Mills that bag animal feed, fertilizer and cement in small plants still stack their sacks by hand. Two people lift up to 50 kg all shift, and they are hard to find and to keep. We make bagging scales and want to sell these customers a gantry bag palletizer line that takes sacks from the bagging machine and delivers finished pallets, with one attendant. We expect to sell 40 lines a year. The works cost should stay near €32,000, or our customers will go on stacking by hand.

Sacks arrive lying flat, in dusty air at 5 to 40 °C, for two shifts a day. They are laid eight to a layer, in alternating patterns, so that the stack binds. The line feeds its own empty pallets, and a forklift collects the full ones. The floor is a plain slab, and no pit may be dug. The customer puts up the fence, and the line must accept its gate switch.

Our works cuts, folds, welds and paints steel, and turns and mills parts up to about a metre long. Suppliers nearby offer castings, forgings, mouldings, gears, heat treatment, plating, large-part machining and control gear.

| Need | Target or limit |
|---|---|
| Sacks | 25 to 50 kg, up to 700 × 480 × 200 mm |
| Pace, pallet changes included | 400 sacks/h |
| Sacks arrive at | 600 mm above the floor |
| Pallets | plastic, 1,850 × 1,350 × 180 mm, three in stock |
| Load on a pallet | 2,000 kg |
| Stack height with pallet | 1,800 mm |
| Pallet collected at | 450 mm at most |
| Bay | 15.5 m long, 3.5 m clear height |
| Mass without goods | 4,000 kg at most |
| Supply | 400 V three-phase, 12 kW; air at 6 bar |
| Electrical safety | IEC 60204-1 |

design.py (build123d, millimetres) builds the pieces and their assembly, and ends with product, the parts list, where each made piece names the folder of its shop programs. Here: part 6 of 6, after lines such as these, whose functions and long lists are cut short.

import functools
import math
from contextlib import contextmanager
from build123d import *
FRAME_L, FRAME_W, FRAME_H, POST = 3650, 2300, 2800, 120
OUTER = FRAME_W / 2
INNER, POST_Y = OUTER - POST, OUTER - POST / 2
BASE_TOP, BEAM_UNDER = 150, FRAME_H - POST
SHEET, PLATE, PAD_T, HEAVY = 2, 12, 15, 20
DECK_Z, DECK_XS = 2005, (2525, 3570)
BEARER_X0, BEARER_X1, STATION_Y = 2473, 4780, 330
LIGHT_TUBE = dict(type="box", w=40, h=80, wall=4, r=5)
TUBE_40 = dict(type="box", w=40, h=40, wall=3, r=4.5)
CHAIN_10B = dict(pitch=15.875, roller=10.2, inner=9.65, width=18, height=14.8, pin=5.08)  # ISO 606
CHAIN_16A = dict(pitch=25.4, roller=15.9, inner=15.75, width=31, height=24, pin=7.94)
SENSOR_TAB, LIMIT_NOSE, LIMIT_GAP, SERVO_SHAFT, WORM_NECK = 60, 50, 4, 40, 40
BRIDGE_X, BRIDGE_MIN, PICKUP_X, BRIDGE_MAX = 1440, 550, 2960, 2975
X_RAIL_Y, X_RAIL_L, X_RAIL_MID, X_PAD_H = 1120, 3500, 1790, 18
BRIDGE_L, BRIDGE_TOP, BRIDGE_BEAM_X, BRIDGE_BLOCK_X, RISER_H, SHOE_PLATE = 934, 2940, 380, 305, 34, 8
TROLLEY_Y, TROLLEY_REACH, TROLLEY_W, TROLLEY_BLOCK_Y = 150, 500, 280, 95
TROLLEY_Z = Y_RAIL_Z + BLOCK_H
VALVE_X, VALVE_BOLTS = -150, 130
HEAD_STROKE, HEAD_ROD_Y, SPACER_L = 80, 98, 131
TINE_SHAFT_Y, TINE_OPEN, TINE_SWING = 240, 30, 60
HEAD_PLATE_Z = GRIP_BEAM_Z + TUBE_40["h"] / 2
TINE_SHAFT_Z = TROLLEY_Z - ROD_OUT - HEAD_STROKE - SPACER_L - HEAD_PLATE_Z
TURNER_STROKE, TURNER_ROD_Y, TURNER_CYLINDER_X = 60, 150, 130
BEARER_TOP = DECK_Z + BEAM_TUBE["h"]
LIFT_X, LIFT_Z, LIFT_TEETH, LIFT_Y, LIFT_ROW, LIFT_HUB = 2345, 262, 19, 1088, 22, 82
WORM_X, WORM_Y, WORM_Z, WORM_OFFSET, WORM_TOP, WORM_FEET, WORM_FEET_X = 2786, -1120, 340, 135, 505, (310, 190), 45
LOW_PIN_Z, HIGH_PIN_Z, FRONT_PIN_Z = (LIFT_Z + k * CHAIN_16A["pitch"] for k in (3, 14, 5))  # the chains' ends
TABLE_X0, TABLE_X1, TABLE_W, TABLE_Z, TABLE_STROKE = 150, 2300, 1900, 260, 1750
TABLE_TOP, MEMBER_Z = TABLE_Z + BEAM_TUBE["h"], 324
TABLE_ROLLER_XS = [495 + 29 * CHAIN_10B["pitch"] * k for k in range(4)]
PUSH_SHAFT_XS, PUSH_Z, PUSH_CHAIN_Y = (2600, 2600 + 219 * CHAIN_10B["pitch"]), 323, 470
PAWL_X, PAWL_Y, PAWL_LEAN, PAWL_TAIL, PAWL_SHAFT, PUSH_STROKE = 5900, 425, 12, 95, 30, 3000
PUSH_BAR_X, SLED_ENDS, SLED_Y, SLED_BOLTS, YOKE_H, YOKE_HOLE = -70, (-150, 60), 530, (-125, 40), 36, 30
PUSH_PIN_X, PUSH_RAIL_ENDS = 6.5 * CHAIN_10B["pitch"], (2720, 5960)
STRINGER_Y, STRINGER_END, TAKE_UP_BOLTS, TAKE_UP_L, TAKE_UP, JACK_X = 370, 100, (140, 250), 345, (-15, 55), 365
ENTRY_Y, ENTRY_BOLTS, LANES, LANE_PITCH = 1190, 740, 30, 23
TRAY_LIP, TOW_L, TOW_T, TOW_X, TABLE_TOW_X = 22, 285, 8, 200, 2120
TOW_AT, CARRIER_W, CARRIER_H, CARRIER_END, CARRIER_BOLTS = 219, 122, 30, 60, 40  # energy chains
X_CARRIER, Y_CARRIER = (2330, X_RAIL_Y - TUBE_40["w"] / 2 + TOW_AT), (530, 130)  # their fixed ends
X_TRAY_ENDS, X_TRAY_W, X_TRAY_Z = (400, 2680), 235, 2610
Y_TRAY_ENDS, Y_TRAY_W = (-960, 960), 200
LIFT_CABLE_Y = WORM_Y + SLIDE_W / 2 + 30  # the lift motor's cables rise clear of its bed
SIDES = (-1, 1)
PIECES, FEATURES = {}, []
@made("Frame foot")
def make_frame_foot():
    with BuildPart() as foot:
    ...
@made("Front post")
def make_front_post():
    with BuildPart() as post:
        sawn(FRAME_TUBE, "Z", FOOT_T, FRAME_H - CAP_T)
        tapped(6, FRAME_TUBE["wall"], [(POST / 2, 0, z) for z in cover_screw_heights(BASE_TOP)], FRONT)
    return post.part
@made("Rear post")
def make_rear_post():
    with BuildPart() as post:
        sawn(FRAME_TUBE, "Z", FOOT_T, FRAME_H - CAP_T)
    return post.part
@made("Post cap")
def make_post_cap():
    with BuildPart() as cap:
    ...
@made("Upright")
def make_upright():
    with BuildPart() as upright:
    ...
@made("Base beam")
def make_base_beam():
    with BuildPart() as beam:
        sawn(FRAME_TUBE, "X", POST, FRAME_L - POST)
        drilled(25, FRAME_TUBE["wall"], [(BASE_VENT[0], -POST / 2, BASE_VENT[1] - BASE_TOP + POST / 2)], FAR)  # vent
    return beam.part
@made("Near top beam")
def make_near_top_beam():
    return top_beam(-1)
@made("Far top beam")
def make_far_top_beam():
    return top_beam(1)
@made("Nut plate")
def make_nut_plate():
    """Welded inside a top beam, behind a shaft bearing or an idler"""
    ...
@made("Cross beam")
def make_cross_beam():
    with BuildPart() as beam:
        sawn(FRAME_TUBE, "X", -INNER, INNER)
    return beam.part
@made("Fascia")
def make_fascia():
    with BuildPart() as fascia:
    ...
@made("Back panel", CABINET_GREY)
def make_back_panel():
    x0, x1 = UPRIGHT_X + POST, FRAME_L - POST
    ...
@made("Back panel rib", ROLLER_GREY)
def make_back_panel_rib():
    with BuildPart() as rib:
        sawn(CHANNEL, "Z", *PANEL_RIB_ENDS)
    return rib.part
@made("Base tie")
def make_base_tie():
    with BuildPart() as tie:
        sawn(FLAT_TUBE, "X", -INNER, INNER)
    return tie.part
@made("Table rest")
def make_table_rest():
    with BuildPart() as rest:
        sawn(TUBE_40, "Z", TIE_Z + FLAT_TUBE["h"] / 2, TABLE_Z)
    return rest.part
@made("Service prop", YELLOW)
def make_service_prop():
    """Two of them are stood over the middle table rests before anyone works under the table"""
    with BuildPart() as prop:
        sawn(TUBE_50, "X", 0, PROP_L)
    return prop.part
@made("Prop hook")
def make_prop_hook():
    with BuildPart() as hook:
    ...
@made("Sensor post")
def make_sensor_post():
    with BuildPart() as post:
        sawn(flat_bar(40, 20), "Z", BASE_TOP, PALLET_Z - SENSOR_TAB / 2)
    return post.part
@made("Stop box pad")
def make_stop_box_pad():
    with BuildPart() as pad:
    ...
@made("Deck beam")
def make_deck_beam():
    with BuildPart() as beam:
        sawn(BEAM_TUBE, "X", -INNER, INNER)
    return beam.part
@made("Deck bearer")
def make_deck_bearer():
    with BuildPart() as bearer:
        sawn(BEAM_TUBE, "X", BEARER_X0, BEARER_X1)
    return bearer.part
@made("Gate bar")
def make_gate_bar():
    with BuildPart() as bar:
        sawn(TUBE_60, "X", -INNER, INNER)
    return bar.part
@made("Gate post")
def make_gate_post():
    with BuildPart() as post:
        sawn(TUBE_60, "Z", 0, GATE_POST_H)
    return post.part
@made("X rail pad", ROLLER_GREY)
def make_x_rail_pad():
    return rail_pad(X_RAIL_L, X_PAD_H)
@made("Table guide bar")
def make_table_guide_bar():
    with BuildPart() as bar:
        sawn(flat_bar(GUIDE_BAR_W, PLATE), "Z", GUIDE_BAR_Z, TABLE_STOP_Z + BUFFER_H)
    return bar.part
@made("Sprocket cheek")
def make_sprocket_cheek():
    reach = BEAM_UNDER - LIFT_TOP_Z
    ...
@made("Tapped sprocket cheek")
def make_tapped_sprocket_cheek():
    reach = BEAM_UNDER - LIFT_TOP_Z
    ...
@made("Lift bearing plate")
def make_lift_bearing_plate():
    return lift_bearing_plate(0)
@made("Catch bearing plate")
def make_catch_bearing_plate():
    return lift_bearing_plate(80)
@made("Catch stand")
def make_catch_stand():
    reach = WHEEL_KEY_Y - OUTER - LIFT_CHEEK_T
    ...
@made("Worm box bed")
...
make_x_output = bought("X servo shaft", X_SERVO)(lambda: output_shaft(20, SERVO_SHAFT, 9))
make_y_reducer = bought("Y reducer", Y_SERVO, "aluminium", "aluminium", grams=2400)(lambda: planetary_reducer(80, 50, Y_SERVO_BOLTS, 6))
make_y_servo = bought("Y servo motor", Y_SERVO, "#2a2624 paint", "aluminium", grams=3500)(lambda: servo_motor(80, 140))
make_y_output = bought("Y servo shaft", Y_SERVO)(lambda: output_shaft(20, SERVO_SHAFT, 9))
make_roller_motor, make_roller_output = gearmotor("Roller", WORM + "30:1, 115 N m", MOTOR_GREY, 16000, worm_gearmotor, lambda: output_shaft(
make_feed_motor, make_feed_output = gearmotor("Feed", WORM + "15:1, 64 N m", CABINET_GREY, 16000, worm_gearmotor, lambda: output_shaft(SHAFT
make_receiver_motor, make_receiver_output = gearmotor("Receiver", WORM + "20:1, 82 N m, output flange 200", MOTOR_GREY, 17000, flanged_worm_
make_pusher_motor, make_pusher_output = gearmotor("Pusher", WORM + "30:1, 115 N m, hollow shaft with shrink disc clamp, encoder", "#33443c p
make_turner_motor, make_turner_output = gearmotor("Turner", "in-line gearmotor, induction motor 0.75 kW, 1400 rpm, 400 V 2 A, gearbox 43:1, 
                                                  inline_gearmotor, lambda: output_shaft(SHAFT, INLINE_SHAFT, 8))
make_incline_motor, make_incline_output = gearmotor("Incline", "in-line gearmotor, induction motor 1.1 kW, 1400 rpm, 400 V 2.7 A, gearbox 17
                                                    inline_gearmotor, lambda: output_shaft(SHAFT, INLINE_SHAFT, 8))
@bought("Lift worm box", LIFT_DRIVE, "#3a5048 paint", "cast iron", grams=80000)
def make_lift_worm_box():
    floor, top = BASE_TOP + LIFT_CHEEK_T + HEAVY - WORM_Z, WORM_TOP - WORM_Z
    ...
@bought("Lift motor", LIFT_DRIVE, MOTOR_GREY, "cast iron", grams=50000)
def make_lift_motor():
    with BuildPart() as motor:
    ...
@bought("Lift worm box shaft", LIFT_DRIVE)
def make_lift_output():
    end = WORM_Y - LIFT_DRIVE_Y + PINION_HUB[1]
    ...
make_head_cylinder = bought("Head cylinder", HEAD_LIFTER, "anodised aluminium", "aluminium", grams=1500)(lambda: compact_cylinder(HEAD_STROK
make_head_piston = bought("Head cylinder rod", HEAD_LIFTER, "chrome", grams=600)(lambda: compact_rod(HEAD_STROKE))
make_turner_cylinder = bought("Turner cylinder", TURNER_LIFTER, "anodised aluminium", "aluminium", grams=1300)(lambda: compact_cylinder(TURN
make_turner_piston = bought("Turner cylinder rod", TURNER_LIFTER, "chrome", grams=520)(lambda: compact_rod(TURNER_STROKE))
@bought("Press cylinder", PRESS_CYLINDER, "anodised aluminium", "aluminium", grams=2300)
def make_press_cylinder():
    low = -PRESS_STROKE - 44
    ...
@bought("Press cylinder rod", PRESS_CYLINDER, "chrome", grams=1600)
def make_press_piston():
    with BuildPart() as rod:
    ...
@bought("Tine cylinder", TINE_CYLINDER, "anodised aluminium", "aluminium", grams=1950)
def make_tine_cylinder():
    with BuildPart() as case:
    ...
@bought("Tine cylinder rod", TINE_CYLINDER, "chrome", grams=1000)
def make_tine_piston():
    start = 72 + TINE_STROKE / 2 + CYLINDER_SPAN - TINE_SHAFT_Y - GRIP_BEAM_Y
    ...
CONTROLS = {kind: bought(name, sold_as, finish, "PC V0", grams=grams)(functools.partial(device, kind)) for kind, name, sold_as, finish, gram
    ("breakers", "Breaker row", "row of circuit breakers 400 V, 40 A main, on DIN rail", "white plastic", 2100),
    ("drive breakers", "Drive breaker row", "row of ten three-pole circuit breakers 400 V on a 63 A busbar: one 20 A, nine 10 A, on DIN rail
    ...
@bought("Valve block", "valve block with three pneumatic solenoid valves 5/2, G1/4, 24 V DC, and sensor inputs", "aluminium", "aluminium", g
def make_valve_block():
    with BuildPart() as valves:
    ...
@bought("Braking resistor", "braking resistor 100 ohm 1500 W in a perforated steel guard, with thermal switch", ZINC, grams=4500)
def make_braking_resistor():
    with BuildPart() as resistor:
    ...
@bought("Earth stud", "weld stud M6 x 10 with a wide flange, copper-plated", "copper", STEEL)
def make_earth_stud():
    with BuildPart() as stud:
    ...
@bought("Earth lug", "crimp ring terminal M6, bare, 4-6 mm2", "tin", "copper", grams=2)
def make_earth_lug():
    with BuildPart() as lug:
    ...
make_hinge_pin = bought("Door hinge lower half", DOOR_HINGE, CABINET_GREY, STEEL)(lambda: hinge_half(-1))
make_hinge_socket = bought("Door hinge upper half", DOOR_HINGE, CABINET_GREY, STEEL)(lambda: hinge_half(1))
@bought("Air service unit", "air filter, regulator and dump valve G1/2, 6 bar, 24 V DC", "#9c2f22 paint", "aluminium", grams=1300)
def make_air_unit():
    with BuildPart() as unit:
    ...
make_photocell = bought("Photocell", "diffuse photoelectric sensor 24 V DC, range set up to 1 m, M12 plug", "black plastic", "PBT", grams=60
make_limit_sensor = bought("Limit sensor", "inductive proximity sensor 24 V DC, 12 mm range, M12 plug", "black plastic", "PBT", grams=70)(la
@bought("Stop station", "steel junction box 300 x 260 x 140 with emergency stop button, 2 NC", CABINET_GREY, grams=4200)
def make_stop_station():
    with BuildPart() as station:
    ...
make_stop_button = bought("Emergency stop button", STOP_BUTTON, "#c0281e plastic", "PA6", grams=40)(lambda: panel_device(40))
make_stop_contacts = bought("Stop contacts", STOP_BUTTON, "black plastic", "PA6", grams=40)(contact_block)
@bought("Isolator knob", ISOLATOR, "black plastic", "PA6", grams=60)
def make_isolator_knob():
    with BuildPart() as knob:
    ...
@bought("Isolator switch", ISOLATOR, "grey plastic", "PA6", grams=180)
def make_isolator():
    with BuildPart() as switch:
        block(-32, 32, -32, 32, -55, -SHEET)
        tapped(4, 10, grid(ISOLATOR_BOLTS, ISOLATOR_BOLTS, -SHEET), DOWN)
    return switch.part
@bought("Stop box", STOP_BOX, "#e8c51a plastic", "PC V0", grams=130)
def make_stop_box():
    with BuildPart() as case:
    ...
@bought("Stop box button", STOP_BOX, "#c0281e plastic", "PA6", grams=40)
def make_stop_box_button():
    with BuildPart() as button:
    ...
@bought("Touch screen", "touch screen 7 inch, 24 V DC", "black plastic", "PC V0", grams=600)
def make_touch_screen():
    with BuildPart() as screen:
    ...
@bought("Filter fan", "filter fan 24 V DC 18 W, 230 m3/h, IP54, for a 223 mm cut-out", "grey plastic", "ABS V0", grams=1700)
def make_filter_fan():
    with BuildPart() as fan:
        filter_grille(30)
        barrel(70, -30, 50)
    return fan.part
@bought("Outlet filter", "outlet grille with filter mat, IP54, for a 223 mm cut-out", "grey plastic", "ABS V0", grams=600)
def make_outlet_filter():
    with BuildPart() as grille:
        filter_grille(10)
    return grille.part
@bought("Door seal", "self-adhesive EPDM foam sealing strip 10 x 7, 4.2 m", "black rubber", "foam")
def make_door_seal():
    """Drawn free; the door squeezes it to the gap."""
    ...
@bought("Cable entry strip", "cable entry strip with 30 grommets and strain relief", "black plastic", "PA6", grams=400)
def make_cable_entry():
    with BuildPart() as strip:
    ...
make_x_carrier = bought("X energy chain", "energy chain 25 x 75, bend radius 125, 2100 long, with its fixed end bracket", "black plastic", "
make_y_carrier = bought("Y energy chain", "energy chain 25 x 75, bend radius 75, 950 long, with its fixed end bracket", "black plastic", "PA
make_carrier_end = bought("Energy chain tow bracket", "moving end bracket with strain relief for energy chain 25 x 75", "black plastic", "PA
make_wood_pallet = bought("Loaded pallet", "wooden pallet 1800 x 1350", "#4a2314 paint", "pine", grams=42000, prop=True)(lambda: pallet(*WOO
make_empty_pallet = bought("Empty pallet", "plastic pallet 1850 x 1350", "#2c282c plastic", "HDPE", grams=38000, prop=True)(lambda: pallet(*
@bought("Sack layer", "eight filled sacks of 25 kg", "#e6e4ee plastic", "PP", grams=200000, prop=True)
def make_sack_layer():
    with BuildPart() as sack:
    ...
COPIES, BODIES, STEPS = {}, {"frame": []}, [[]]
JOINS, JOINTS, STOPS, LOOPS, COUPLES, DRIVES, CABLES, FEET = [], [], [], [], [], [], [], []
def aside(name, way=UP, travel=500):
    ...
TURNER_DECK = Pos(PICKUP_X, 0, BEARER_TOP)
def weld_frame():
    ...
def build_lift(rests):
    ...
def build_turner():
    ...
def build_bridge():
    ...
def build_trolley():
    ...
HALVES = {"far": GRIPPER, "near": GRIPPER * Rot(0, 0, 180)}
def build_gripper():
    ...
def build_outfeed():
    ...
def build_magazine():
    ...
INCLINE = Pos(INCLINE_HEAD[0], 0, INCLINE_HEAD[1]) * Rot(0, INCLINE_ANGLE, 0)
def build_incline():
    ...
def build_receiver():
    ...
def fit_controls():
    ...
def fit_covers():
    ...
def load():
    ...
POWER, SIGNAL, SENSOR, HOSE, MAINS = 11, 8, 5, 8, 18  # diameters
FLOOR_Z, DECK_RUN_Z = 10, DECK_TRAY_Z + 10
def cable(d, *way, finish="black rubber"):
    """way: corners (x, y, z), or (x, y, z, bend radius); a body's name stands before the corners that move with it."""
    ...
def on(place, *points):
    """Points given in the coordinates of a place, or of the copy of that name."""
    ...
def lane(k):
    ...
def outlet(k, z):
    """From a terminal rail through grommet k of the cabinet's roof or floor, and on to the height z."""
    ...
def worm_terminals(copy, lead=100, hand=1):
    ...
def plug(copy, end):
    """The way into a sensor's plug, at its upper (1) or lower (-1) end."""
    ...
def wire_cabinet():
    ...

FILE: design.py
def wire_gantry():
    """One energy chain rolls in the far tray to the bridge, and a second in the bridge's tray to the trolley."""
    half, bend, y_bend, band_d = CARRIER_H / 2, 980, -320, 24
    low, high = X_TRAY_Z + SHEET + half, BRIDGE_TOP - TUBE_40["h"] - TOW_T - half
    tray, top = BRIDGE_TOP - LIGHT_TUBE["h"] + SHEET + half, TROLLEY_Z + PLATE + TOW_T + half
    deck = Pos(BRIDGE_X, TROLLEY_Y, TROLLEY_Z + PLATE)

    def loop(y):
        return [(bend, y, low, 125), (bend, y, high, 125), "bridge"]

    def y_loop(x):
        return [(x, y_bend, tray, 75), (x, y_bend, top, 75), "trolley"]

    def to_bridge(k):
        x, y = BRIDGE_X + Y_CARRIER[0] + (-118, -102, -84, -11, 11)[k], X_CARRIER[1] + 13 * (k - 2)
        return x, [(2450, y, low), *loop(y), (x, y, high), (x, INNER, tray)]

    for off in (s * (CARRIER_W - band_d) / 2 for s in SIDES):  # the side bands of the energy chains
        x, y = BRIDGE_X + Y_CARRIER[0] + off, X_CARRIER[1] + off
        cable(band_d, (X_CARRIER[0] - CARRIER_END / 2, y, low), *loop(y), (BRIDGE_X + TOW_X - CARRIER_END / 2, y, high), finish="black plastic")
        cable(band_d, "bridge", (x, Y_CARRIER[1] - CARRIER_END / 2, tray), *y_loop(x), (x, TROLLEY_Y - CARRIER_END / 2, top), finish="black plastic")
    x, way = to_bridge(0)
    _, end = plug("Limit sensor-4", 1)
    cable(SENSOR, *outlet(0, low + 25), *way, (x, 900, tray), (x, 780, end[2]), (end[0], 780, end[2]), end)
    for k, d, socket in ((1, POWER, (0, 60, -190)), (2, SIGNAL, (0, 52, -238))):
        (x, way), (end,), y, z = to_bridge(k), on("Y servo motor-1", socket), 12 * k + 15 - X_RAIL_Y, BRIDGE_TOP + 7
        cable(d, *outlet(k, low + 25), *way, (x, Y_TRAY_ENDS[0], tray), (x, y, z), (end[0], y, z), (end[0], -960, z), (end[0], end[1] - 50, end[2]), end)
    air = [*on("Air service unit-1", (-40, 125, 15), (-95, 125, 15)), (FRAME_L + 35, OUTER + 12, BEAM_UNDER - 21), (X_TRAY_ENDS[1], OUTER + 12, BEAM_UNDER - 21)]
    for k, d, port, z, source in ((3, SIGNAL, 50, 44, outlet(3, low + 25)), (4, 10, 35, 20, air)):
        x, way = to_bridge(k)
        turn = [(x - BRIDGE_X, 60 + 15 * k, TOW_T + half), (400, 60 + 15 * k, z), (320, 58, z)]
        cable(d, *source, *way, *y_loop(x), *on(deck, *turn, (-45, 58, z), (-75, 38, z), (VALVE_X + port, 38, z)))
    for s in SIDES:
        lead, end = on("Press cylinder-1", (0, s * 110, -30), (0, s * 60, -30))
        cable(HOSE, "trolley", *on(deck, (VALVE_X + 25, s * 32, 61), (VALVE_X + 25, s * 32, 98), (-70, s * 62, 98), (90, s * 62, 98), (150, s * 45, 98), (150, s * 45, -90)),
              "head", (lead[0] + 50, lead[1], lead[2] + 70), (lead[0] + 50, *lead[1:]), lead, end, finish="#2a62b8 plastic")
    for s, z in zip(SIDES, (8, HEAD_STROKE + 46)):
        cable(HOSE, "trolley", *on(deck, (VALVE_X + 50, s * 7, 44), (-80, s * 14, z), (-47.8, s * 14, z)), finish="#2a62b8 plastic")
    for n, (side, s) in enumerate(zip(HALVES, (1, -1))):
        for k, port in enumerate((52, 233)):
            z, x = 110 + 12 * k, 230 + 24 * k
            (px, py, pz), end = on(f"Tine cylinder-{n + 1}", (port, 190, 0), (port, 37.5, 0))
            cable(HOSE, "trolley", *on(deck, (VALVE_X - 25 * k, s * 32, 61), (VALVE_X - 25 * k, s * 32, z), (-70, s * 62, z), (90, s * 62, z), (x, s * 25, z), (x, s * 25, -130)),
                  "head", (px, py, pz), f"{side} tine cylinder", end, finish="#2a62b8 plastic")


def wire_deck():
    def inside(k, y):
        return [*outlet(k, DECK_RUN_Z), (lane(k), y, DECK_RUN_Z)]

    face = INNER - 4
    lead, end = plug("Photocell-2", -1)
    cable(SENSOR, *inside(13, lead[1]), (lane(13), *lead[1:]), lead, end)
    lead, end = on("Photocell-7", (-70, 30, 20), (-10, 30, 20))
    cable(SENSOR, *inside(28, face), (lane(28), face, end[2]), (end[0], face, end[2]), end)
    for k, (lead, end) in ((14, on("Photocell-1", (70, 30, 20), (10, 30, 20))), (15, plug("Limit sensor-1", 1)), (16, plug("Limit sensor-7", -1)), (17, plug("Limit sensor-6", -1))):
        run = BEAM_UNDER + 6 * k - 70
        down_post = [(POST + 90, face, run), (POST - 40, face, BEAM_UNDER - 60)]
        last = {14: [*down_post, (POST - 40, face, lead[2] + 90), lead, end],
                15: [*down_post, (25, face, BEAM_UNDER - 160), (25, face, end[2] + 30), (80, end[1], end[2] + 30), (*end[:2], end[2] + 30), end],
                16: [(lead[0] + 120, face, run), (lead[0] + 120, face, lead[2]), lead, end], 17: [(lane(k) + 40, face, lead[2]), lead, end]}
        cable(SENSOR, *inside(k, face), (lane(k), face, run), *last[k])
    for k, d, y in ((18, POWER, -95), (19, SIGNAL, -78)):
        lead, end = on("Turner gearmotor-1", (95, y, -165), (39, y, -165))
        cable(d, *inside(k, end[1]), (lane(k), end[1], end[2] - 110), "turner lift", (*lead[:2], end[2] - 110), lead, end)
    lead, end = on("Limit sensor-3", (-90, 30, 20), (-10, 30, 20))
    cable(SENSOR, *inside(12, 270), (lane(12), 205, DECK_RUN_Z + 35), (lead[0], 205, DECK_RUN_Z + 35), "turner lift", lead, end)
    valves = TURNER_DECK * Pos(VALVE_X, 0, PLATE)
    cable(SIGNAL, *inside(20, 220), (lane(20), 220, BEARER_TOP + 56), *on(valves, (0, 220, 44), (0, 45, 44)))
    start, lead = on("Air service unit-1", (40, 55, 25), (100, 55, 25))
    cable(12, start, lead, (*lead[:2], DECK_RUN_Z), (lead[0], -220, DECK_RUN_Z), (lead[0], -220, BEARER_TOP + 30), *on(valves, (0, -220, 18), (0, -54, 18)))
    for s, z in zip(SIDES, (8, TURNER_STROKE + 46)):
        x = TURNER_CYLINDER_X - VALVE_X + 15
        cable(HOSE, *on(valves, (50, s * 7, 44), (80, s * 7, 44), (130, s * 90, 44), (x, s * 90, z), (x, s * 47.8, z)), finish="#2a62b8 plastic")
    lead, end = worm_terminals("Feed gearmotor-1")
    cable(POWER, *inside(21, end[1]), (lane(21), *end[1:]), end)
    for k, d, socket in ((22, POWER, (13, 60, -240)), (23, SIGNAL, (11, 55, -288))):
        (x, y, z), = on("X servo motor-1", socket)
        cable(d, *inside(k, INNER), (lane(k), INNER, z), (lane(k), y, z), (x, y, z))
    under = -LIGHT_TUBE["h"] / 2 - 8
    ends = ((POWER, [(8540, 280, 640, 200), (8650, 100, 60, 400), (8900, -560, 200, 200), *on("Incline gearmotor-1", (160, -85, -200), (39, -85, -200))]),
            (SENSOR, [(8440, 430, 800), (9000, 500, 380, 300), (9560, 480, 420, 200), (9620, 450, 720, 100), *on("Photocell-6", (-130, 30, 20), (-10, 30, 20))]),
            (POWER, [(8440, 445, 780), (9100, 578, 60, 400), (9800, 700, 250, 150), *worm_terminals(COPIES["Receiver gearmotor-1"][1] * Pos(0, 0, -WORM_NECK), 220)]),
            (SIGNAL, [(8440, 460, 790), (9200, 620, 20, 400), (10300, 500, 330, 200), *on("Stop station-1", (0, -280, 70), (0, -130, 70))]))
    for k, (d, last) in enumerate(ends):
        y = STRINGER_Y + 13 * k
        cable(d, *inside(24 + k, y), (lane(24 + k), y, DECK_Z + 60), (BEARER_X1 + 300, y, DECK_Z + 20, 200), *on(INCLINE, (640, y, under, 200), (3450, y, under, 150)), *last)
    cable(SENSOR, *outlet(29, BEAM_UNDER - 40), (FRAME_L + 6, ENTRY_Y, BEAM_UNDER - 40), *on("Air service unit-1", (-66, 260, 34), (0, 210, 34), (0, 160, 34)))
    start, lead = on("Air service unit-1", (-40, 55, 40), (-115, 55, 40))
    cable(14, start, lead, (lead[0], POST_Y, lead[2]), (FRAME_L + 22, POST_Y, 2300), (FRAME_L + 22, POST_Y, FLOOR_Z), (FRAME_L + 22, 1400, FLOOR_Z))


def wire_base():
    def floor(k):
        return [*outlet(k, 200), (lane(k), ENTRY_Y + 11 * k, FLOOR_Z)], ENTRY_Y + 11 * k

    lead, end = plug("Photocell-3", -1)
    cable(SENSOR, *outlet(4, BASE_TOP + 8), (lane(4), end[1], BASE_TOP + 8), (*end[:2], BASE_TOP + 8), end)
    y, arm = OUTER + 25, TABLE_TOP + TOW_T + 8  # the table's loop hangs behind the far cover
    lead, end = worm_terminals("Roller gearmotor-1")
    cable(POWER, *outlet(0, 560), (2600, y, 560), (2600, y, 1450, 80), (2430, y, 1450, 80), (2430, y, 390, 95), (2240, y, 390, 95), "table", (2240, y, 600, 60),
          (TABLE_TOW_X, y, 600, 60), (TABLE_TOW_X, y, arm), (TABLE_TOW_X, 850, arm), (TABLE_TOW_X, 850, TABLE_Z), (TABLE_TOW_X, 520, TABLE_Z), (lead[0], 520, TABLE_Z), lead, end)
    way, y = floor(1)
    lead, end = plug("Limit sensor-2", -1)
    cable(SENSOR, *way, (230, y, FLOOR_Z), (230, end[1], FLOOR_Z), (230, end[1], BASE_TOP + 8), (*end[:2], BASE_TOP + 8), end)
    for k, d, (lead, end) in ((2, POWER, worm_terminals("Roller gearmotor-2", 200)), (3, SENSOR, on("Photocell-4", (70, 30, 20), (10, 30, 20)))):
        way, y = floor(k)
        cable(d, *way, (-60, y, FLOOR_Z), (-300, y - 280, FLOOR_Z), (lead[0], y - 280, FLOOR_Z), (*lead[:2], FLOOR_Z), lead, end)
    for k, d, (lead, end) in ((6, POWER, worm_terminals("Pusher gearmotor-1", 70, -1)), (7, SIGNAL, on("Pusher gearmotor-1", (380, 63, -135), (330, 63, -135)))):
        cable(d, *outlet(k, FLOOR_Z), (lane(k), -640, FLOOR_Z), (*lead[:2], FLOOR_Z), lead, end)
    for k, d, x, (lead, end) in ((29, 16, 2940, on("Lift motor-1", (WORM_OFFSET + 170, 300, 112), (WORM_OFFSET + 51, 300, 112))),
                                 (26, 10, 2920, on("Lift motor-1", (WORM_OFFSET + 145, 380, 112), (WORM_OFFSET + 51, 380, 112)))):
        cable(d, *outlet(k, 560), (lane(k) - 30, 950, 330, 150), (x, 900, 230, 150), (x, 760, FLOOR_Z), (x, -850, FLOOR_Z), (lead[0], LIFT_CABLE_Y, FLOOR_Z), (lead[0], LIFT_CABLE_Y, lead[2]), lead, end)
    lead, end = plug("Photocell-5", -1)
    cable(SENSOR, *outlet(10, FLOOR_Z), (end[0], ENTRY_Y, FLOOR_Z), (*end[:2], FLOOR_Z), end)
    way, y = floor(5)
    lead, end = plug("Photocell-8", -1)
    cable(SENSOR, *way, (end[0], y, FLOOR_Z), (end[0], INNER - 10, FLOOR_Z), (end[0], INNER - 10, BASE_TOP + 25), (*end[:2], BASE_TOP + 25), end)
    way, y = floor(9)
    end, = on("Stop box-2", (0, -34, 20))
    cable(SIGNAL, *way, (end[0], y, FLOOR_Z), (*end[:2], 200), end)
    way, y = floor(13)
    lead, end = on("Photocell-9", (-70, 30, 20), (-10, 30, 20))
    cable(SENSOR, *way, (-100, y, FLOOR_Z), (-340, 975, FLOOR_Z), (lead[0], 975, FLOOR_Z), (*lead[:2], FLOOR_Z), lead, end)
    end, = on("Stop box-1", (0, -34, 20))
    cable(SIGNAL, *outlet(28, FLOOR_Z), (lane(28), -900, FLOOR_Z), (end[0], -900, FLOOR_Z), (*end[:2], 200), end)
    lead, end = plug("Limit sensor-5", 1)
    cable(SENSOR, *outlet(14, FLOOR_Z), (lane(14), 660, FLOOR_Z), (lead[0], 660, FLOOR_Z), (*lead[:2], FLOOR_Z), lead, end)
    lead, end = on("Safety catch-1", (-230, 0, 0), (-130, 0, 0))
    cable(SIGNAL, *outlet(12, 480), (lane(12), *lead[1:]), lead, end)
    cable(MAINS, *outlet(8, FLOOR_Z), (lane(8), 1400, FLOOR_Z))


def chain_strands():
    """The end strands of the open chains, from the sprockets to the anchors."""
    lift, push = CHAIN_16A["pitch"], CHAIN_10B["pitch"]
    for s in SIDES:
        for (x, z), pin_z, row in ((REAR_STRAND, HIGH_PIN_Z + lift, -1), (FRONT_STRAND, FRONT_PIN_Z + lift, 1), *[(LOW_STRAND, LOW_PIN_Z - lift, row) for row in SIDES]):
            y = s * (LIFT_Y + row * LIFT_ROW)
            cable(CHAIN_16A["height"], (x, y, z), "table", (x, y, pin_z), finish=BLACK)
        for end, (x, z) in zip(SIDES, PUSH_STRANDS):
            cable(CHAIN_10B["height"], (x, s * PUSH_CHAIN_Y, z), "pusher", (PAWL_X + PUSH_BAR_X + end * (PUSH_PIN_X + push), s * PUSH_CHAIN_Y, z), finish=BLACK)


def copies(name):
    return [place * maker() for maker, place in COPIES.values() if maker.name == name]


def put_together():
    rests = weld_frame()
    build_lift(rests)
    build_turner()
    build_bridge()
    build_trolley()
    build_gripper()
    with aside("magazine", ((0, 0, BASE_TOP + 10), (FRAME_L, 0, 0))):
        build_magazine()
    build_incline()
    build_receiver()
    build_outfeed()
    fit_controls()
    fit_covers()
    wire_cabinet()
    wire_gantry()
    wire_deck()
    wire_base()
    chain_strands()
    load()


if __name__ == "__main__":
    put_together()
    assembly = Compound(children=[
        *copies("Frame foot"),  # Frame foot
        *copies("Front post"),  # Front post
        *copies("Rear post"),  # Rear post
        *copies("Post cap"),  # Post cap
        *copies("Base beam"),  # Base beam
        *copies("Cross beam"),  # Cross beam
        *copies("Upright"),  # Upright
        *copies("Near top beam"),  # Near top beam
        *copies("Nut plate"),  # Nut plate
        *copies("Far top beam"),  # Far top beam
        *copies("Deck beam"),  # Deck beam
        *copies("X rail pad"),  # X rail pad
        *copies("Base tie"),  # Base tie
        *copies("Table rest"),  # Table rest
        *copies("Tapped sprocket cheek"),  # Tapped sprocket cheek
        *copies("Sprocket cheek"),  # Sprocket cheek
        *copies("Fascia"),  # Fascia
        *copies("Lift bearing plate"),  # Lift bearing plate
        *copies("Catch bearing plate"),  # Catch bearing plate
        *copies("Catch stand"),  # Catch stand
        *copies("Prop hook"),  # Prop hook
        *copies("Worm box bed"),  # Worm box bed
        *copies("Draw lug"),  # Draw lug
        *copies("Stop box pad"),  # Stop box pad
        *copies("Sensor post"),  # Sensor post
        *copies("Table guide bar"),  # Table guide bar
        *copies("Table stop"),  # Table stop
        *copies("Bridge stop bracket"),  # Bridge stop bracket
        *copies("X servo stand"),  # X servo stand
        *copies("Gate bar"),  # Gate bar
        *copies("Gate post"),  # Gate post
        *copies("Back panel"),  # Back panel
        *copies("Sensor tab"),  # Sensor tab
        *copies("Back panel rib"),  # Back panel rib
        *copies("Cabinet shell"),  # Cabinet shell
        *copies("Gear plate bar"),  # Gear plate bar
        *copies("Cabinet end"),  # Cabinet end
        *copies("Door hinge lower half"),  # Door hinge lower half
        *copies("Earth stud"),  # Earth stud
        *copies("Cabinet sill"),  # Cabinet sill
        *copies("Door nut bar"),  # Door nut bar
        *copies("X cable tray"),  # X cable tray
        *copies("Deck cable tray"),  # Deck cable tray
        *copies("Deck bearer"),  # Deck bearer
        *copies("Turner deck plate"),  # Turner deck plate
        *copies("Comb plate"),  # Comb plate
        *copies("Feed side plate"),  # Feed side plate
        *copies("Hanger pad"),  # Hanger pad
        *copies("Feed guide post"),  # Feed guide post
        *copies("Chain support bar"),  # Chain support bar
        *copies("Station end panel"),  # Station end panel
        *copies("Sack stop"),  # Sack stop
        *copies("Lift torque tube"),  # Lift torque tube
        *copies("Lift drive stub"),  # Lift drive stub
        *copies("Lift key"),  # Lift key
        *copies("Lift sprocket"),  # Lift sprocket
        *copies("Set screw M8x12, thread lock"),  # Set screw M8x12, thread lock
        *copies("Lift bearing"),  # Lift bearing
        *copies("Lift bearing inner ring"),  # Lift bearing inner ring
        *copies("Cap screw M16x40, thread lock"),  # Cap screw M16x40, thread lock
        *copies("Set screw M10x10, thread lock"),  # Set screw M10x10, thread lock
        *copies("Lift wheel key"),  # Lift wheel key
        *copies("Lift chain wheel"),  # Lift chain wheel
        *copies("Safety catch"),  # Safety catch
        *copies("Safety catch rotor"),  # Safety catch rotor
        *copies("Washer M16"),  # Washer M16
        *copies("Cap screw M16x45"),  # Cap screw M16x45
        *copies("Shaft end plate"),  # Shaft end plate
        *copies("Cap screw M16x35, thread lock"),  # Cap screw M16x35, thread lock
        *copies("Worm box slide"),  # Worm box slide
        *copies("Slide washer"),  # Slide washer
        *copies("Cap screw M10x60, thread lock"),  # Cap screw M10x60, thread lock
        *copies("Lift worm box"),  # Lift worm box
        *copies("Lift motor"),  # Lift motor
        *copies("Lift worm box shaft"),  # Lift worm box shaft
        *copies("Lift drive sprocket"),  # Lift drive sprocket
        *copies("Lift drive chain"),  # Lift drive chain
        *copies("Head sprocket"),  # Head sprocket
        *copies("Head sprocket inner ring"),  # Head sprocket inner ring
        *copies("Countersunk screw M20x110, thread lock"),  # Countersunk screw M20x110, thread lock
        *copies("Front sprocket"),  # Front sprocket
        *copies("Front sprocket inner ring"),  # Front sprocket inner ring
        *copies("Limit sensor"),  # Limit sensor
        *copies("Cap screw M4x10"),  # Cap screw M4x10
        *copies("Table side"),  # Table side
        *copies("Table end"),  # Table end
        *copies("Table cross member"),  # Table cross member
        *copies("Bearing pad"),  # Bearing pad
        *copies("Table motor plate"),  # Table motor plate
        *copies("Front chain lug"),  # Front chain lug
        *copies("Rear chain lug"),  # Rear chain lug
        *copies("Shoe arm"),  # Shoe arm
        *copies("Tow arm"),  # Tow arm
        *copies("Anchor seat"),  # Anchor seat
        *copies("Lift chain anchor"),  # Lift chain anchor
        *copies("Thin nut M16"),  # Thin nut M16
        *copies("Lock nut M16"),  # Lock nut M16
        *copies("Motor sprocket"),  # Motor sprocket
        *copies("Roller gearmotor"),  # Roller gearmotor
        *copies("Roller gearmotor shaft"),  # Roller gearmotor shaft
        *copies("Cap screw M8x20, thread lock"),  # Cap screw M8x20, thread lock
        *copies("Roller axle"),  # Roller axle
        *copies("Roller disc"),  # Roller disc
        *copies("Roller tube"),  # Roller tube
        *copies("Roller sprocket"),  # Roller sprocket
        *copies("Pillow block"),  # Pillow block
        *copies("Pillow block inner ring"),  # Pillow block inner ring
        *copies("Set screw M8x8, thread lock"),  # Set screw M8x8, thread lock
        *copies("Washer M12"),  # Washer M12
        *copies("Cap screw M12x35"),  # Cap screw M12x35
        *copies("Roller motor chain"),  # Roller motor chain
        *copies("Table roller chain"),  # Table roller chain
        *copies("Table guide shoe"),  # Table guide shoe
        *copies("Shoe sleeve"),  # Shoe sleeve
        *copies("Wide washer"),  # Wide washer
        *copies("Cap screw M8x35"),  # Cap screw M8x35
        *copies("Rear lift chain"),  # Rear lift chain
        *copies("Front lift chain"),  # Front lift chain
        *copies("Buffer"),  # Buffer
        *copies("Turner cylinder"),  # Turner cylinder
        *copies("Turner cylinder rod"),  # Turner cylinder rod
        *copies("Cap screw M10x25, thread lock"),  # Cap screw M10x25, thread lock
        *copies("Ball bush"),  # Ball bush
        *copies("Cap screw M6x20"),  # Cap screw M6x20
        *copies("Valve block"),  # Valve block
        *copies("Cap screw M5x16"),  # Cap screw M5x16
        *copies("Turner spindle"),  # Turner spindle
        *copies("Spindle key"),  # Spindle key
        *copies("Sleeve coupling"),  # Sleeve coupling
        *copies("Turner gearmotor"),  # Turner gearmotor
        *copies("Turner gearmotor shaft"),  # Turner gearmotor shaft
        *copies("Turner lift plate"),  # Turner lift plate
        *copies("Cap screw M10x30"),  # Cap screw M10x30
        *copies("Guide rod"),  # Guide rod
        *copies("Cap screw M12x30, thread lock"),  # Cap screw M12x30, thread lock
        *copies("Spacer tube"),  # Spacer tube
        *copies("Cap screw M12x160, thread lock"),  # Cap screw M12x160, thread lock
        *copies("Spindle bush"),  # Spindle bush
        *copies("Feed gearmotor"),  # Feed gearmotor
        *copies("Feed gearmotor shaft"),  # Feed gearmotor shaft
        *copies("Feed drive sprocket"),  # Feed drive sprocket
        *copies("Feed idler sprocket"),  # Feed idler sprocket
        *copies("Feed idler inner ring"),  # Feed idler inner ring
        *copies("Button screw M10x25, thread lock"),  # Button screw M10x25, thread lock
        *copies("Pickup roller neck"),  # Pickup roller neck
        *copies("Pickup roller disc"),  # Pickup roller disc
        *copies("Pickup roller"),  # Pickup roller
        *copies("Pickup sprocket head"),  # Pickup sprocket head
        *copies("Pickup roller axle"),  # Pickup roller axle
        *copies("Pickup bearing head"),  # Pickup bearing head
        *copies("Feed roller"),  # Feed roller
        *copies("Feed roller axle"),  # Feed roller axle
        *copies("Feed chain"),  # Feed chain
        *copies("Sprocket cover"),  # Sprocket cover
        *copies("Feed guide"),  # Feed guide
        *copies("Guide arm"),  # Guide arm
        *copies("Cross hub"),  # Cross hub
        *copies("Turning cross"),  # Turning cross
        *copies("Cross facing"),  # Cross facing
        *copies("Button screw M8x25, thread lock"),  # Button screw M8x25, thread lock
        *copies("X servo plate"),  # X servo plate
        *copies("X reducer"),  # X reducer
        *copies("X servo motor"),  # X servo motor
        *copies("X servo shaft"),  # X servo shaft
        *copies("Button screw M8x20, thread lock"),  # Button screw M8x20, thread lock
        *copies("X motor pulley"),  # X motor pulley
        *copies("Set screw M8x20, thread lock"),  # Set screw M8x20, thread lock
        *copies("Washer M10"),  # Washer M10
        *copies("X shaft bearing"),  # X shaft bearing
        *copies("X shaft bearing inner ring"),  # X shaft bearing inner ring
        *copies("Washer M14"),  # Washer M14
        *copies("Cap screw M14x35, thread lock"),  # Cap screw M14x35, thread lock
        *copies("X reduction pulley"),  # X reduction pulley
        *copies("X reduction belt"),  # X reduction belt
        *copies("X cross shaft"),  # X cross shaft
        *copies("X pulley"),  # X pulley
        *copies("X idler plate"),  # X idler plate
        *copies("Washer M8"),  # Washer M8
        *copies("Cap screw M8x30"),  # Cap screw M8x30
        *copies("X idler pulley"),  # X idler pulley
        *copies("X idler inner ring"),  # X idler inner ring
        *copies("Cap screw M12x90"),  # Cap screw M12x90
        *copies("X belt"),  # X belt
        *copies("X rail bedding"),  # X rail bedding
        *copies("X rail"),  # X rail
        *copies("X rail block"),  # X rail block
        *copies("Bridge riser"),  # Bridge riser
        *copies("Seat bedding"),  # Seat bedding
        *copies("Bridge beam"),  # Bridge beam
        *copies("Bridge end"),  # Bridge end
        *copies("Bridge seat"),  # Bridge seat
        *copies("Belt tab"),  # Belt tab
        *copies("Y rail pad"),  # Y rail pad
        *copies("Bridge striker"),  # Bridge striker
        *copies("Y servo plate"),  # Y servo plate
        *copies("Y idler plate"),  # Y idler plate
        *copies("Buffer bracket"),  # Buffer bracket
        *copies("Y cable tray"),  # Y cable tray
        *copies("Cap screw M8x55"),  # Cap screw M8x55
        *copies("Belt clamp"),  # Belt clamp
        *copies("Bridge buffer"),  # Bridge buffer
        *copies("X energy chain"),  # X energy chain
        *copies("Button screw M6x16"),  # Button screw M6x16
        *copies("Lock nut M6"),  # Lock nut M6
        *copies("Energy chain tow bracket"),  # Energy chain tow bracket
        *copies("Button screw M6x10, thread lock"),  # Button screw M6x10, thread lock
        *copies("Y energy chain"),  # Y energy chain
        *copies("Y rail bedding"),  # Y rail bedding
        *copies("Y rail"),  # Y rail
        *copies("Y rail block"),  # Y rail block
        *copies("Trolley plate"),  # Trolley plate
        *copies("Cap screw M8x25"),  # Cap screw M8x25
        *copies("Y reducer"),  # Y reducer
        *copies("Y servo motor"),  # Y servo motor
        *copies("Y servo shaft"),  # Y servo shaft
        *copies("Button screw M6x20"),  # Button screw M6x20
        *copies("Y pulley"),  # Y pulley
        *copies("Y idler pulley"),  # Y idler pulley
        *copies("Y idler inner ring"),  # Y idler inner ring
        *copies("Cap screw M12x75"),  # Cap screw M12x75
        *copies("Lock nut M12"),  # Lock nut M12
        *copies("Y belt"),  # Y belt
        *copies("Cap screw M6x25"),  # Cap screw M6x25
        *copies("Head cylinder"),  # Head cylinder
        *copies("Head cylinder rod"),  # Head cylinder rod
        *copies("Gripper beam"),  # Gripper beam
        *copies("Gripper end plate"),  # Gripper end plate
        *copies("Head plate"),  # Head plate
        *copies("Cylinder lug"),  # Cylinder lug
        *copies("Oval flange bearing"),  # Oval flange bearing

        *copies("Oval flange bearing inner ring"),  # Oval flange bearing inner ring
        *copies("Cap screw M14x45"),  # Cap screw M14x45
        *copies("Lock nut M14"),  # Lock nut M14
        *copies("Tine cylinder"),  # Tine cylinder
        *copies("Tine cylinder rod"),  # Tine cylinder rod
        *copies("Pivot screw"),  # Pivot screw
        *copies("Hub"),  # Hub
        *copies("Tine lever"),  # Tine lever
        *copies("Fork pivot screw"),  # Fork pivot screw
        *copies("Tine bar"),  # Tine bar
        *copies("Swing arm"),  # Swing arm
        *copies("Tine"),  # Tine
        *copies("Tine tie rod"),  # Tine tie rod
        *copies("Tine shaft"),  # Tine shaft
        *copies("Spring pin"),  # Spring pin
        *copies("Set screw M6x6, thread lock"),  # Set screw M6x6, thread lock
        *copies("Press cylinder"),  # Press cylinder
        *copies("Press cylinder rod"),  # Press cylinder rod
        *copies("Press plate"),  # Press plate
        *copies("Button screw M8x16, thread lock"),  # Button screw M8x16, thread lock
        *copies("Press facing"),  # Press facing
        *copies("Rod stop washer"),  # Rod stop washer
        *copies("Cap screw M12x25, thread lock"),  # Cap screw M12x25, thread lock
        *copies("Round foot"),  # Round foot
        *copies("Magazine leg"),  # Magazine leg
        *copies("Magazine tie"),  # Magazine tie
        *copies("Near magazine channel"),  # Near magazine channel
        *copies("Far magazine channel"),  # Far magazine channel
        *copies("Outrigger"),  # Outrigger
        *copies("Side guide post"),  # Side guide post
        *copies("Pallet side guide"),  # Pallet side guide
        *copies("Pusher chain rail"),  # Pusher chain rail
        *copies("Pusher stop"),  # Pusher stop
        *copies("Pawl shaft"),  # Pawl shaft
        *copies("Pusher pawl"),  # Pusher pawl
        *copies("Pawl weight"),  # Pawl weight
        *copies("Pawl finger"),  # Pawl finger
        *copies("Pusher bar"),  # Pusher bar
        *copies("Pusher cheek"),  # Pusher cheek
        *copies("Pusher yoke"),  # Pusher yoke
        *copies("Pusher shoe"),  # Pusher shoe
        *copies("Pusher chain anchor"),  # Pusher chain anchor
        *copies("Thin nut M10"),  # Thin nut M10
        *copies("Lock nut M10"),  # Lock nut M10
        *copies("Pusher sprocket"),  # Pusher sprocket
        *copies("Pusher drive shaft"),  # Pusher drive shaft
        *copies("Pusher gearmotor"),  # Pusher gearmotor
        *copies("Pusher gearmotor shaft"),  # Pusher gearmotor shaft
        *copies("Pusher tail shaft"),  # Pusher tail shaft
        *copies("Pusher chain"),  # Pusher chain
        *copies("Incline stringer"),  # Incline stringer
        *copies("Crush tube"),  # Crush tube
        *copies("Conveyor rung"),  # Conveyor rung
        *copies("Slider bed"),  # Slider bed
        *copies("Jack block"),  # Jack block
        *copies("Incline guide post"),  # Incline guide post
        *copies("Incline leg"),  # Incline leg
        *copies("Incline foot"),  # Incline foot
        *copies("Incline brace"),  # Incline brace
        *copies("Incline hanger"),  # Incline hanger
        *copies("Idle drum axle"),  # Idle drum axle
        *copies("Drum disc"),  # Drum disc
        *copies("Drum shell"),  # Drum shell
        *copies("Drum lagging"),  # Drum lagging
        *copies("Take-up plate"),  # Take-up plate
        *copies("Jack pad"),  # Jack pad
        *copies("Cap screw M10x70"),  # Cap screw M10x70
        *copies("Drum bearing"),  # Drum bearing
        *copies("Drum bearing inner ring"),  # Drum bearing inner ring
        *copies("Cap screw M14x30, thread lock"),  # Cap screw M14x30, thread lock
        *copies("Jack screw"),  # Jack screw
        *copies("Drive drum axle"),  # Drive drum axle
        *copies("Drum motor plate"),  # Drum motor plate
        *copies("Motor standoff"),  # Motor standoff
        *copies("Incline belt"),  # Incline belt
        *copies("Drum key"),  # Drum key
        *copies("Jaw coupling"),  # Jaw coupling
        *copies("Incline gearmotor"),  # Incline gearmotor
        *copies("Incline gearmotor shaft"),  # Incline gearmotor shaft
        *copies("Guide post strap"),  # Guide post strap
        *copies("Cap screw M6x55"),  # Cap screw M6x55
        *copies("Incline guide"),  # Incline guide
        *copies("Cap screw M10x20, thread lock"),  # Cap screw M10x20, thread lock
        *copies("Receiver stringer"),  # Receiver stringer
        *copies("Receiver head leg"),  # Receiver head leg
        *copies("Receiver middle leg"),  # Receiver middle leg
        *copies("Receiver tail leg"),  # Receiver tail leg
        *copies("Spill pan"),  # Spill pan
        *copies("Stop station plate"),  # Stop station plate
        *copies("Receiver belt"),  # Receiver belt
        *copies("Receiver gearmotor"),  # Receiver gearmotor
        *copies("Receiver gearmotor shaft"),  # Receiver gearmotor shaft
        *copies("Stop station"),  # Stop station
        *copies("Cap screw M6x12, thread lock"),  # Cap screw M6x12, thread lock
        *copies("Outfeed foot"),  # Outfeed foot
        *copies("Outfeed leg"),  # Outfeed leg
        *copies("Outfeed low rail"),  # Outfeed low rail
        *copies("Outfeed tie"),  # Outfeed tie
        *copies("Outfeed top rail"),  # Outfeed top rail
        *copies("Outfeed motor stand"),  # Outfeed motor stand
        *copies("Outfeed motor plate"),  # Outfeed motor plate
        *copies("Outfeed roller chain"),  # Outfeed roller chain
        *copies("Gear plate"),  # Gear plate
        *copies("Breaker row"),  # Breaker row
        *copies("Cap screw M4x8"),  # Cap screw M4x8
        *copies("Contactor"),  # Contactor
        *copies("Safety relay"),  # Safety relay
        *copies("Power supply"),  # Power supply
        *copies("Controller"),  # Controller
        *copies("X servo drive"),  # X servo drive
        *copies("Y servo drive"),  # Y servo drive
        *copies("Lift inverter"),  # Lift inverter
        *copies("Conveyor inverter"),  # Conveyor inverter
        *copies("Drive breaker row"),  # Drive breaker row
        *copies("Terminal rail"),  # Terminal rail
        *copies("Cable entry strip"),  # Cable entry strip
        *copies("Cap screw M5x20"),  # Cap screw M5x20
        *copies("Lock nut M5"),  # Lock nut M5
        *copies("Earth lug"),  # Earth lug
        *copies("Cabinet front"),  # Cabinet front
        *copies("Door rib"),  # Door rib
        *copies("Door hinge upper half"),  # Door hinge upper half
        *copies("Door seal"),  # Door seal
        *copies("Touch screen"),  # Touch screen
        *copies("Filter fan"),  # Filter fan
        *copies("Outlet filter"),  # Outlet filter
        *copies("Cap screw M4x16"),  # Cap screw M4x16
        *copies("Lock nut M4"),  # Lock nut M4
        *copies("Emergency stop button"),  # Emergency stop button
        *copies("Stop contacts"),  # Stop contacts
        *copies("Isolator knob"),  # Isolator knob
        *copies("Isolator switch"),  # Isolator switch
        *copies("Cap screw M5x12"),  # Cap screw M5x12
        *copies("Stop box"),  # Stop box
        *copies("Stop box button"),  # Stop box button
        *copies("Braking resistor"),  # Braking resistor
        *copies("Photocell"),  # Photocell
        *copies("Air service unit"),  # Air service unit
        *copies("Long chain cover"),  # Long chain cover
        *copies("Button screw M6x8, thread lock"),  # Button screw M6x8, thread lock
        *copies("Short chain cover"),  # Short chain cover
        *copies("Service prop"),  # Service prop
        *copies("Loaded pallet"),  # Loaded pallet
        *copies("Sack layer"),  # Sack layer
        *copies("Empty pallet"),  # Empty pallet
    ])

    def tines(angle):
        return {f"{side} tines": angle for side in HALVES}

    SHUT, OPEN, PICKUP = -TINE_OPEN, TINE_SWING - TINE_OPEN, PICKUP_X - BRIDGE_X
    product = {
        "name": "Gantry bag palletizer line",
        "yearly": 40,

        "pieces": {name: {**maker.entry, **({"threads": maker.features["threads"]} if maker.features["threads"] else {})} for name, maker in PIECES.items()},
        # Each range is that of the joint alone: over the station the controller lowers the head only at the pickup, with the turner down
        "bodies": BODIES, "joins": JOINS, "joints": JOINTS, "stops": STOPS, "loops": LOOPS, "couples": COUPLES, "drives": DRIVES,
        "tools": [{"on": "Head plate-1", "at": [BRIDGE_X, TROLLEY_Y, TINE_SHAFT_Z + HEAD_PLATE_Z], "payload_kg": 50}],
        # Supply: 3 x 400 V, 40 A, by a 5 x 6 mm2 cable through floor grommet 8 to the terminals, the isolator and the breakers.
        # Earth: from the terminals to the gear plate, and to studs in the cabinet, which is welded to the frame, and on its front;
        #   bridge, table and the free-standing conveyors by the earth cores of their motors.
        # Drive rail: 400 V, 40 A, 6 mm2, from the main breaker through two contactors in series to a breaker for each drive: 20 A for the lift, 10 A for the others.
        # A stop button or the safety catch's switch makes the controller brake all drives; 0.5 s later the safety relay takes their torque off and drops the contactors and brakes.
        #   The fieldbus and the torque-off pair run from drive to drive.
        #   The relay's spare terminals take the gate switch of the fence that the user must put round the line: chains, belts and table are open.
        # Control rail: 24 V DC, 10 A, from the power supply to controller, screen, safety relay, filter fan, sensors and valves. Air: 6 bar from the service unit.
        # Consumer, its driver or input, and its grommet (R roof, F floor):
        #   X servo 4.5 A, 14 A peak, and its brake: X servo drive, R22; encoder R23.  Y servo 2.8 A, 9 A peak, and its brake: Y servo drive, R1; encoder R2.
        #   Lift motor 8.5 A and its brake: lift inverter, F29; encoder F26; braking resistor R8.
        #   Table rollers F0, outfeed rollers F2, pusher F6 (encoder F7), 2 A each: conveyor inverters 1 to 3.
        #   Turner 2 A with brake R18 (encoder R19), feed rollers 2 A R21, incline 2.7 A with brake R24, receiver 2 A R26: conveyor inverters 4 to 7.
        #   Valve blocks with the cylinders' reed switches: controller's fieldbus, trolley R3, turner R20.  Dump valve: safety relay, R29.
        #   Controller inputs: trolley home R0, bridge R16 and R17, table R15, R28 and F1, layer R14, pickup R13, sack entry R25, magazine F10,
        #     pallet F4 and F5, outfeed F3 and F13, turner home R12, pusher home F14.
        #   Stop buttons: cabinet front, receiver station R27, lift drive F28, outfeed F9, and the safety catch F12, in series on both channels of the safety relay.
        "cables": CABLES,
        "order": STEPS[0],
        "show": [
            {"move": {"head": HEAD_STROKE, **tines(OPEN), "receiver belt": 360, "incline belt": 360, "feed rollers": 360, "table": 900, "turner lift": TURNER_STROKE, "pusher": -350}, "seconds": 1.2},
            {"move": {"bridge": PICKUP, "trolley": -TROLLEY_Y, "table": 1650, "turner": 180}, "seconds": 1.4},
            {"move": {"turner lift": 0}, "seconds": 0.3},
            {"move": {"head": 0}, "seconds": 0.4},
            {"move": tines(SHUT), "seconds": 0.4},
            {"move": {"press plate": 100}, "seconds": 0.3},
            {"move": {"head": HEAD_STROKE}, "seconds": 0.4},
            {"move": {"bridge": -700, "trolley": -550}, "seconds": 1.8},
            {"move": {**tines(OPEN), "press plate": 0}, "seconds": 0.4},
            {"move": {"bridge": 0, "trolley": 0, **tines(0), "table": 0, "table rollers": -360, "pusher": 0}, "seconds": 2}],
        "carries": [{"on": [f"Roller tube-{k + 1}" for k in range(len(TABLE_ROLLER_XS))], "newtons": 20000}],
        "stands": False, "mounted": FEET,  # anchored to the floor by the user
        "spec": {"grams": 3300000, "volts": 400, "watts": 12000},
    }
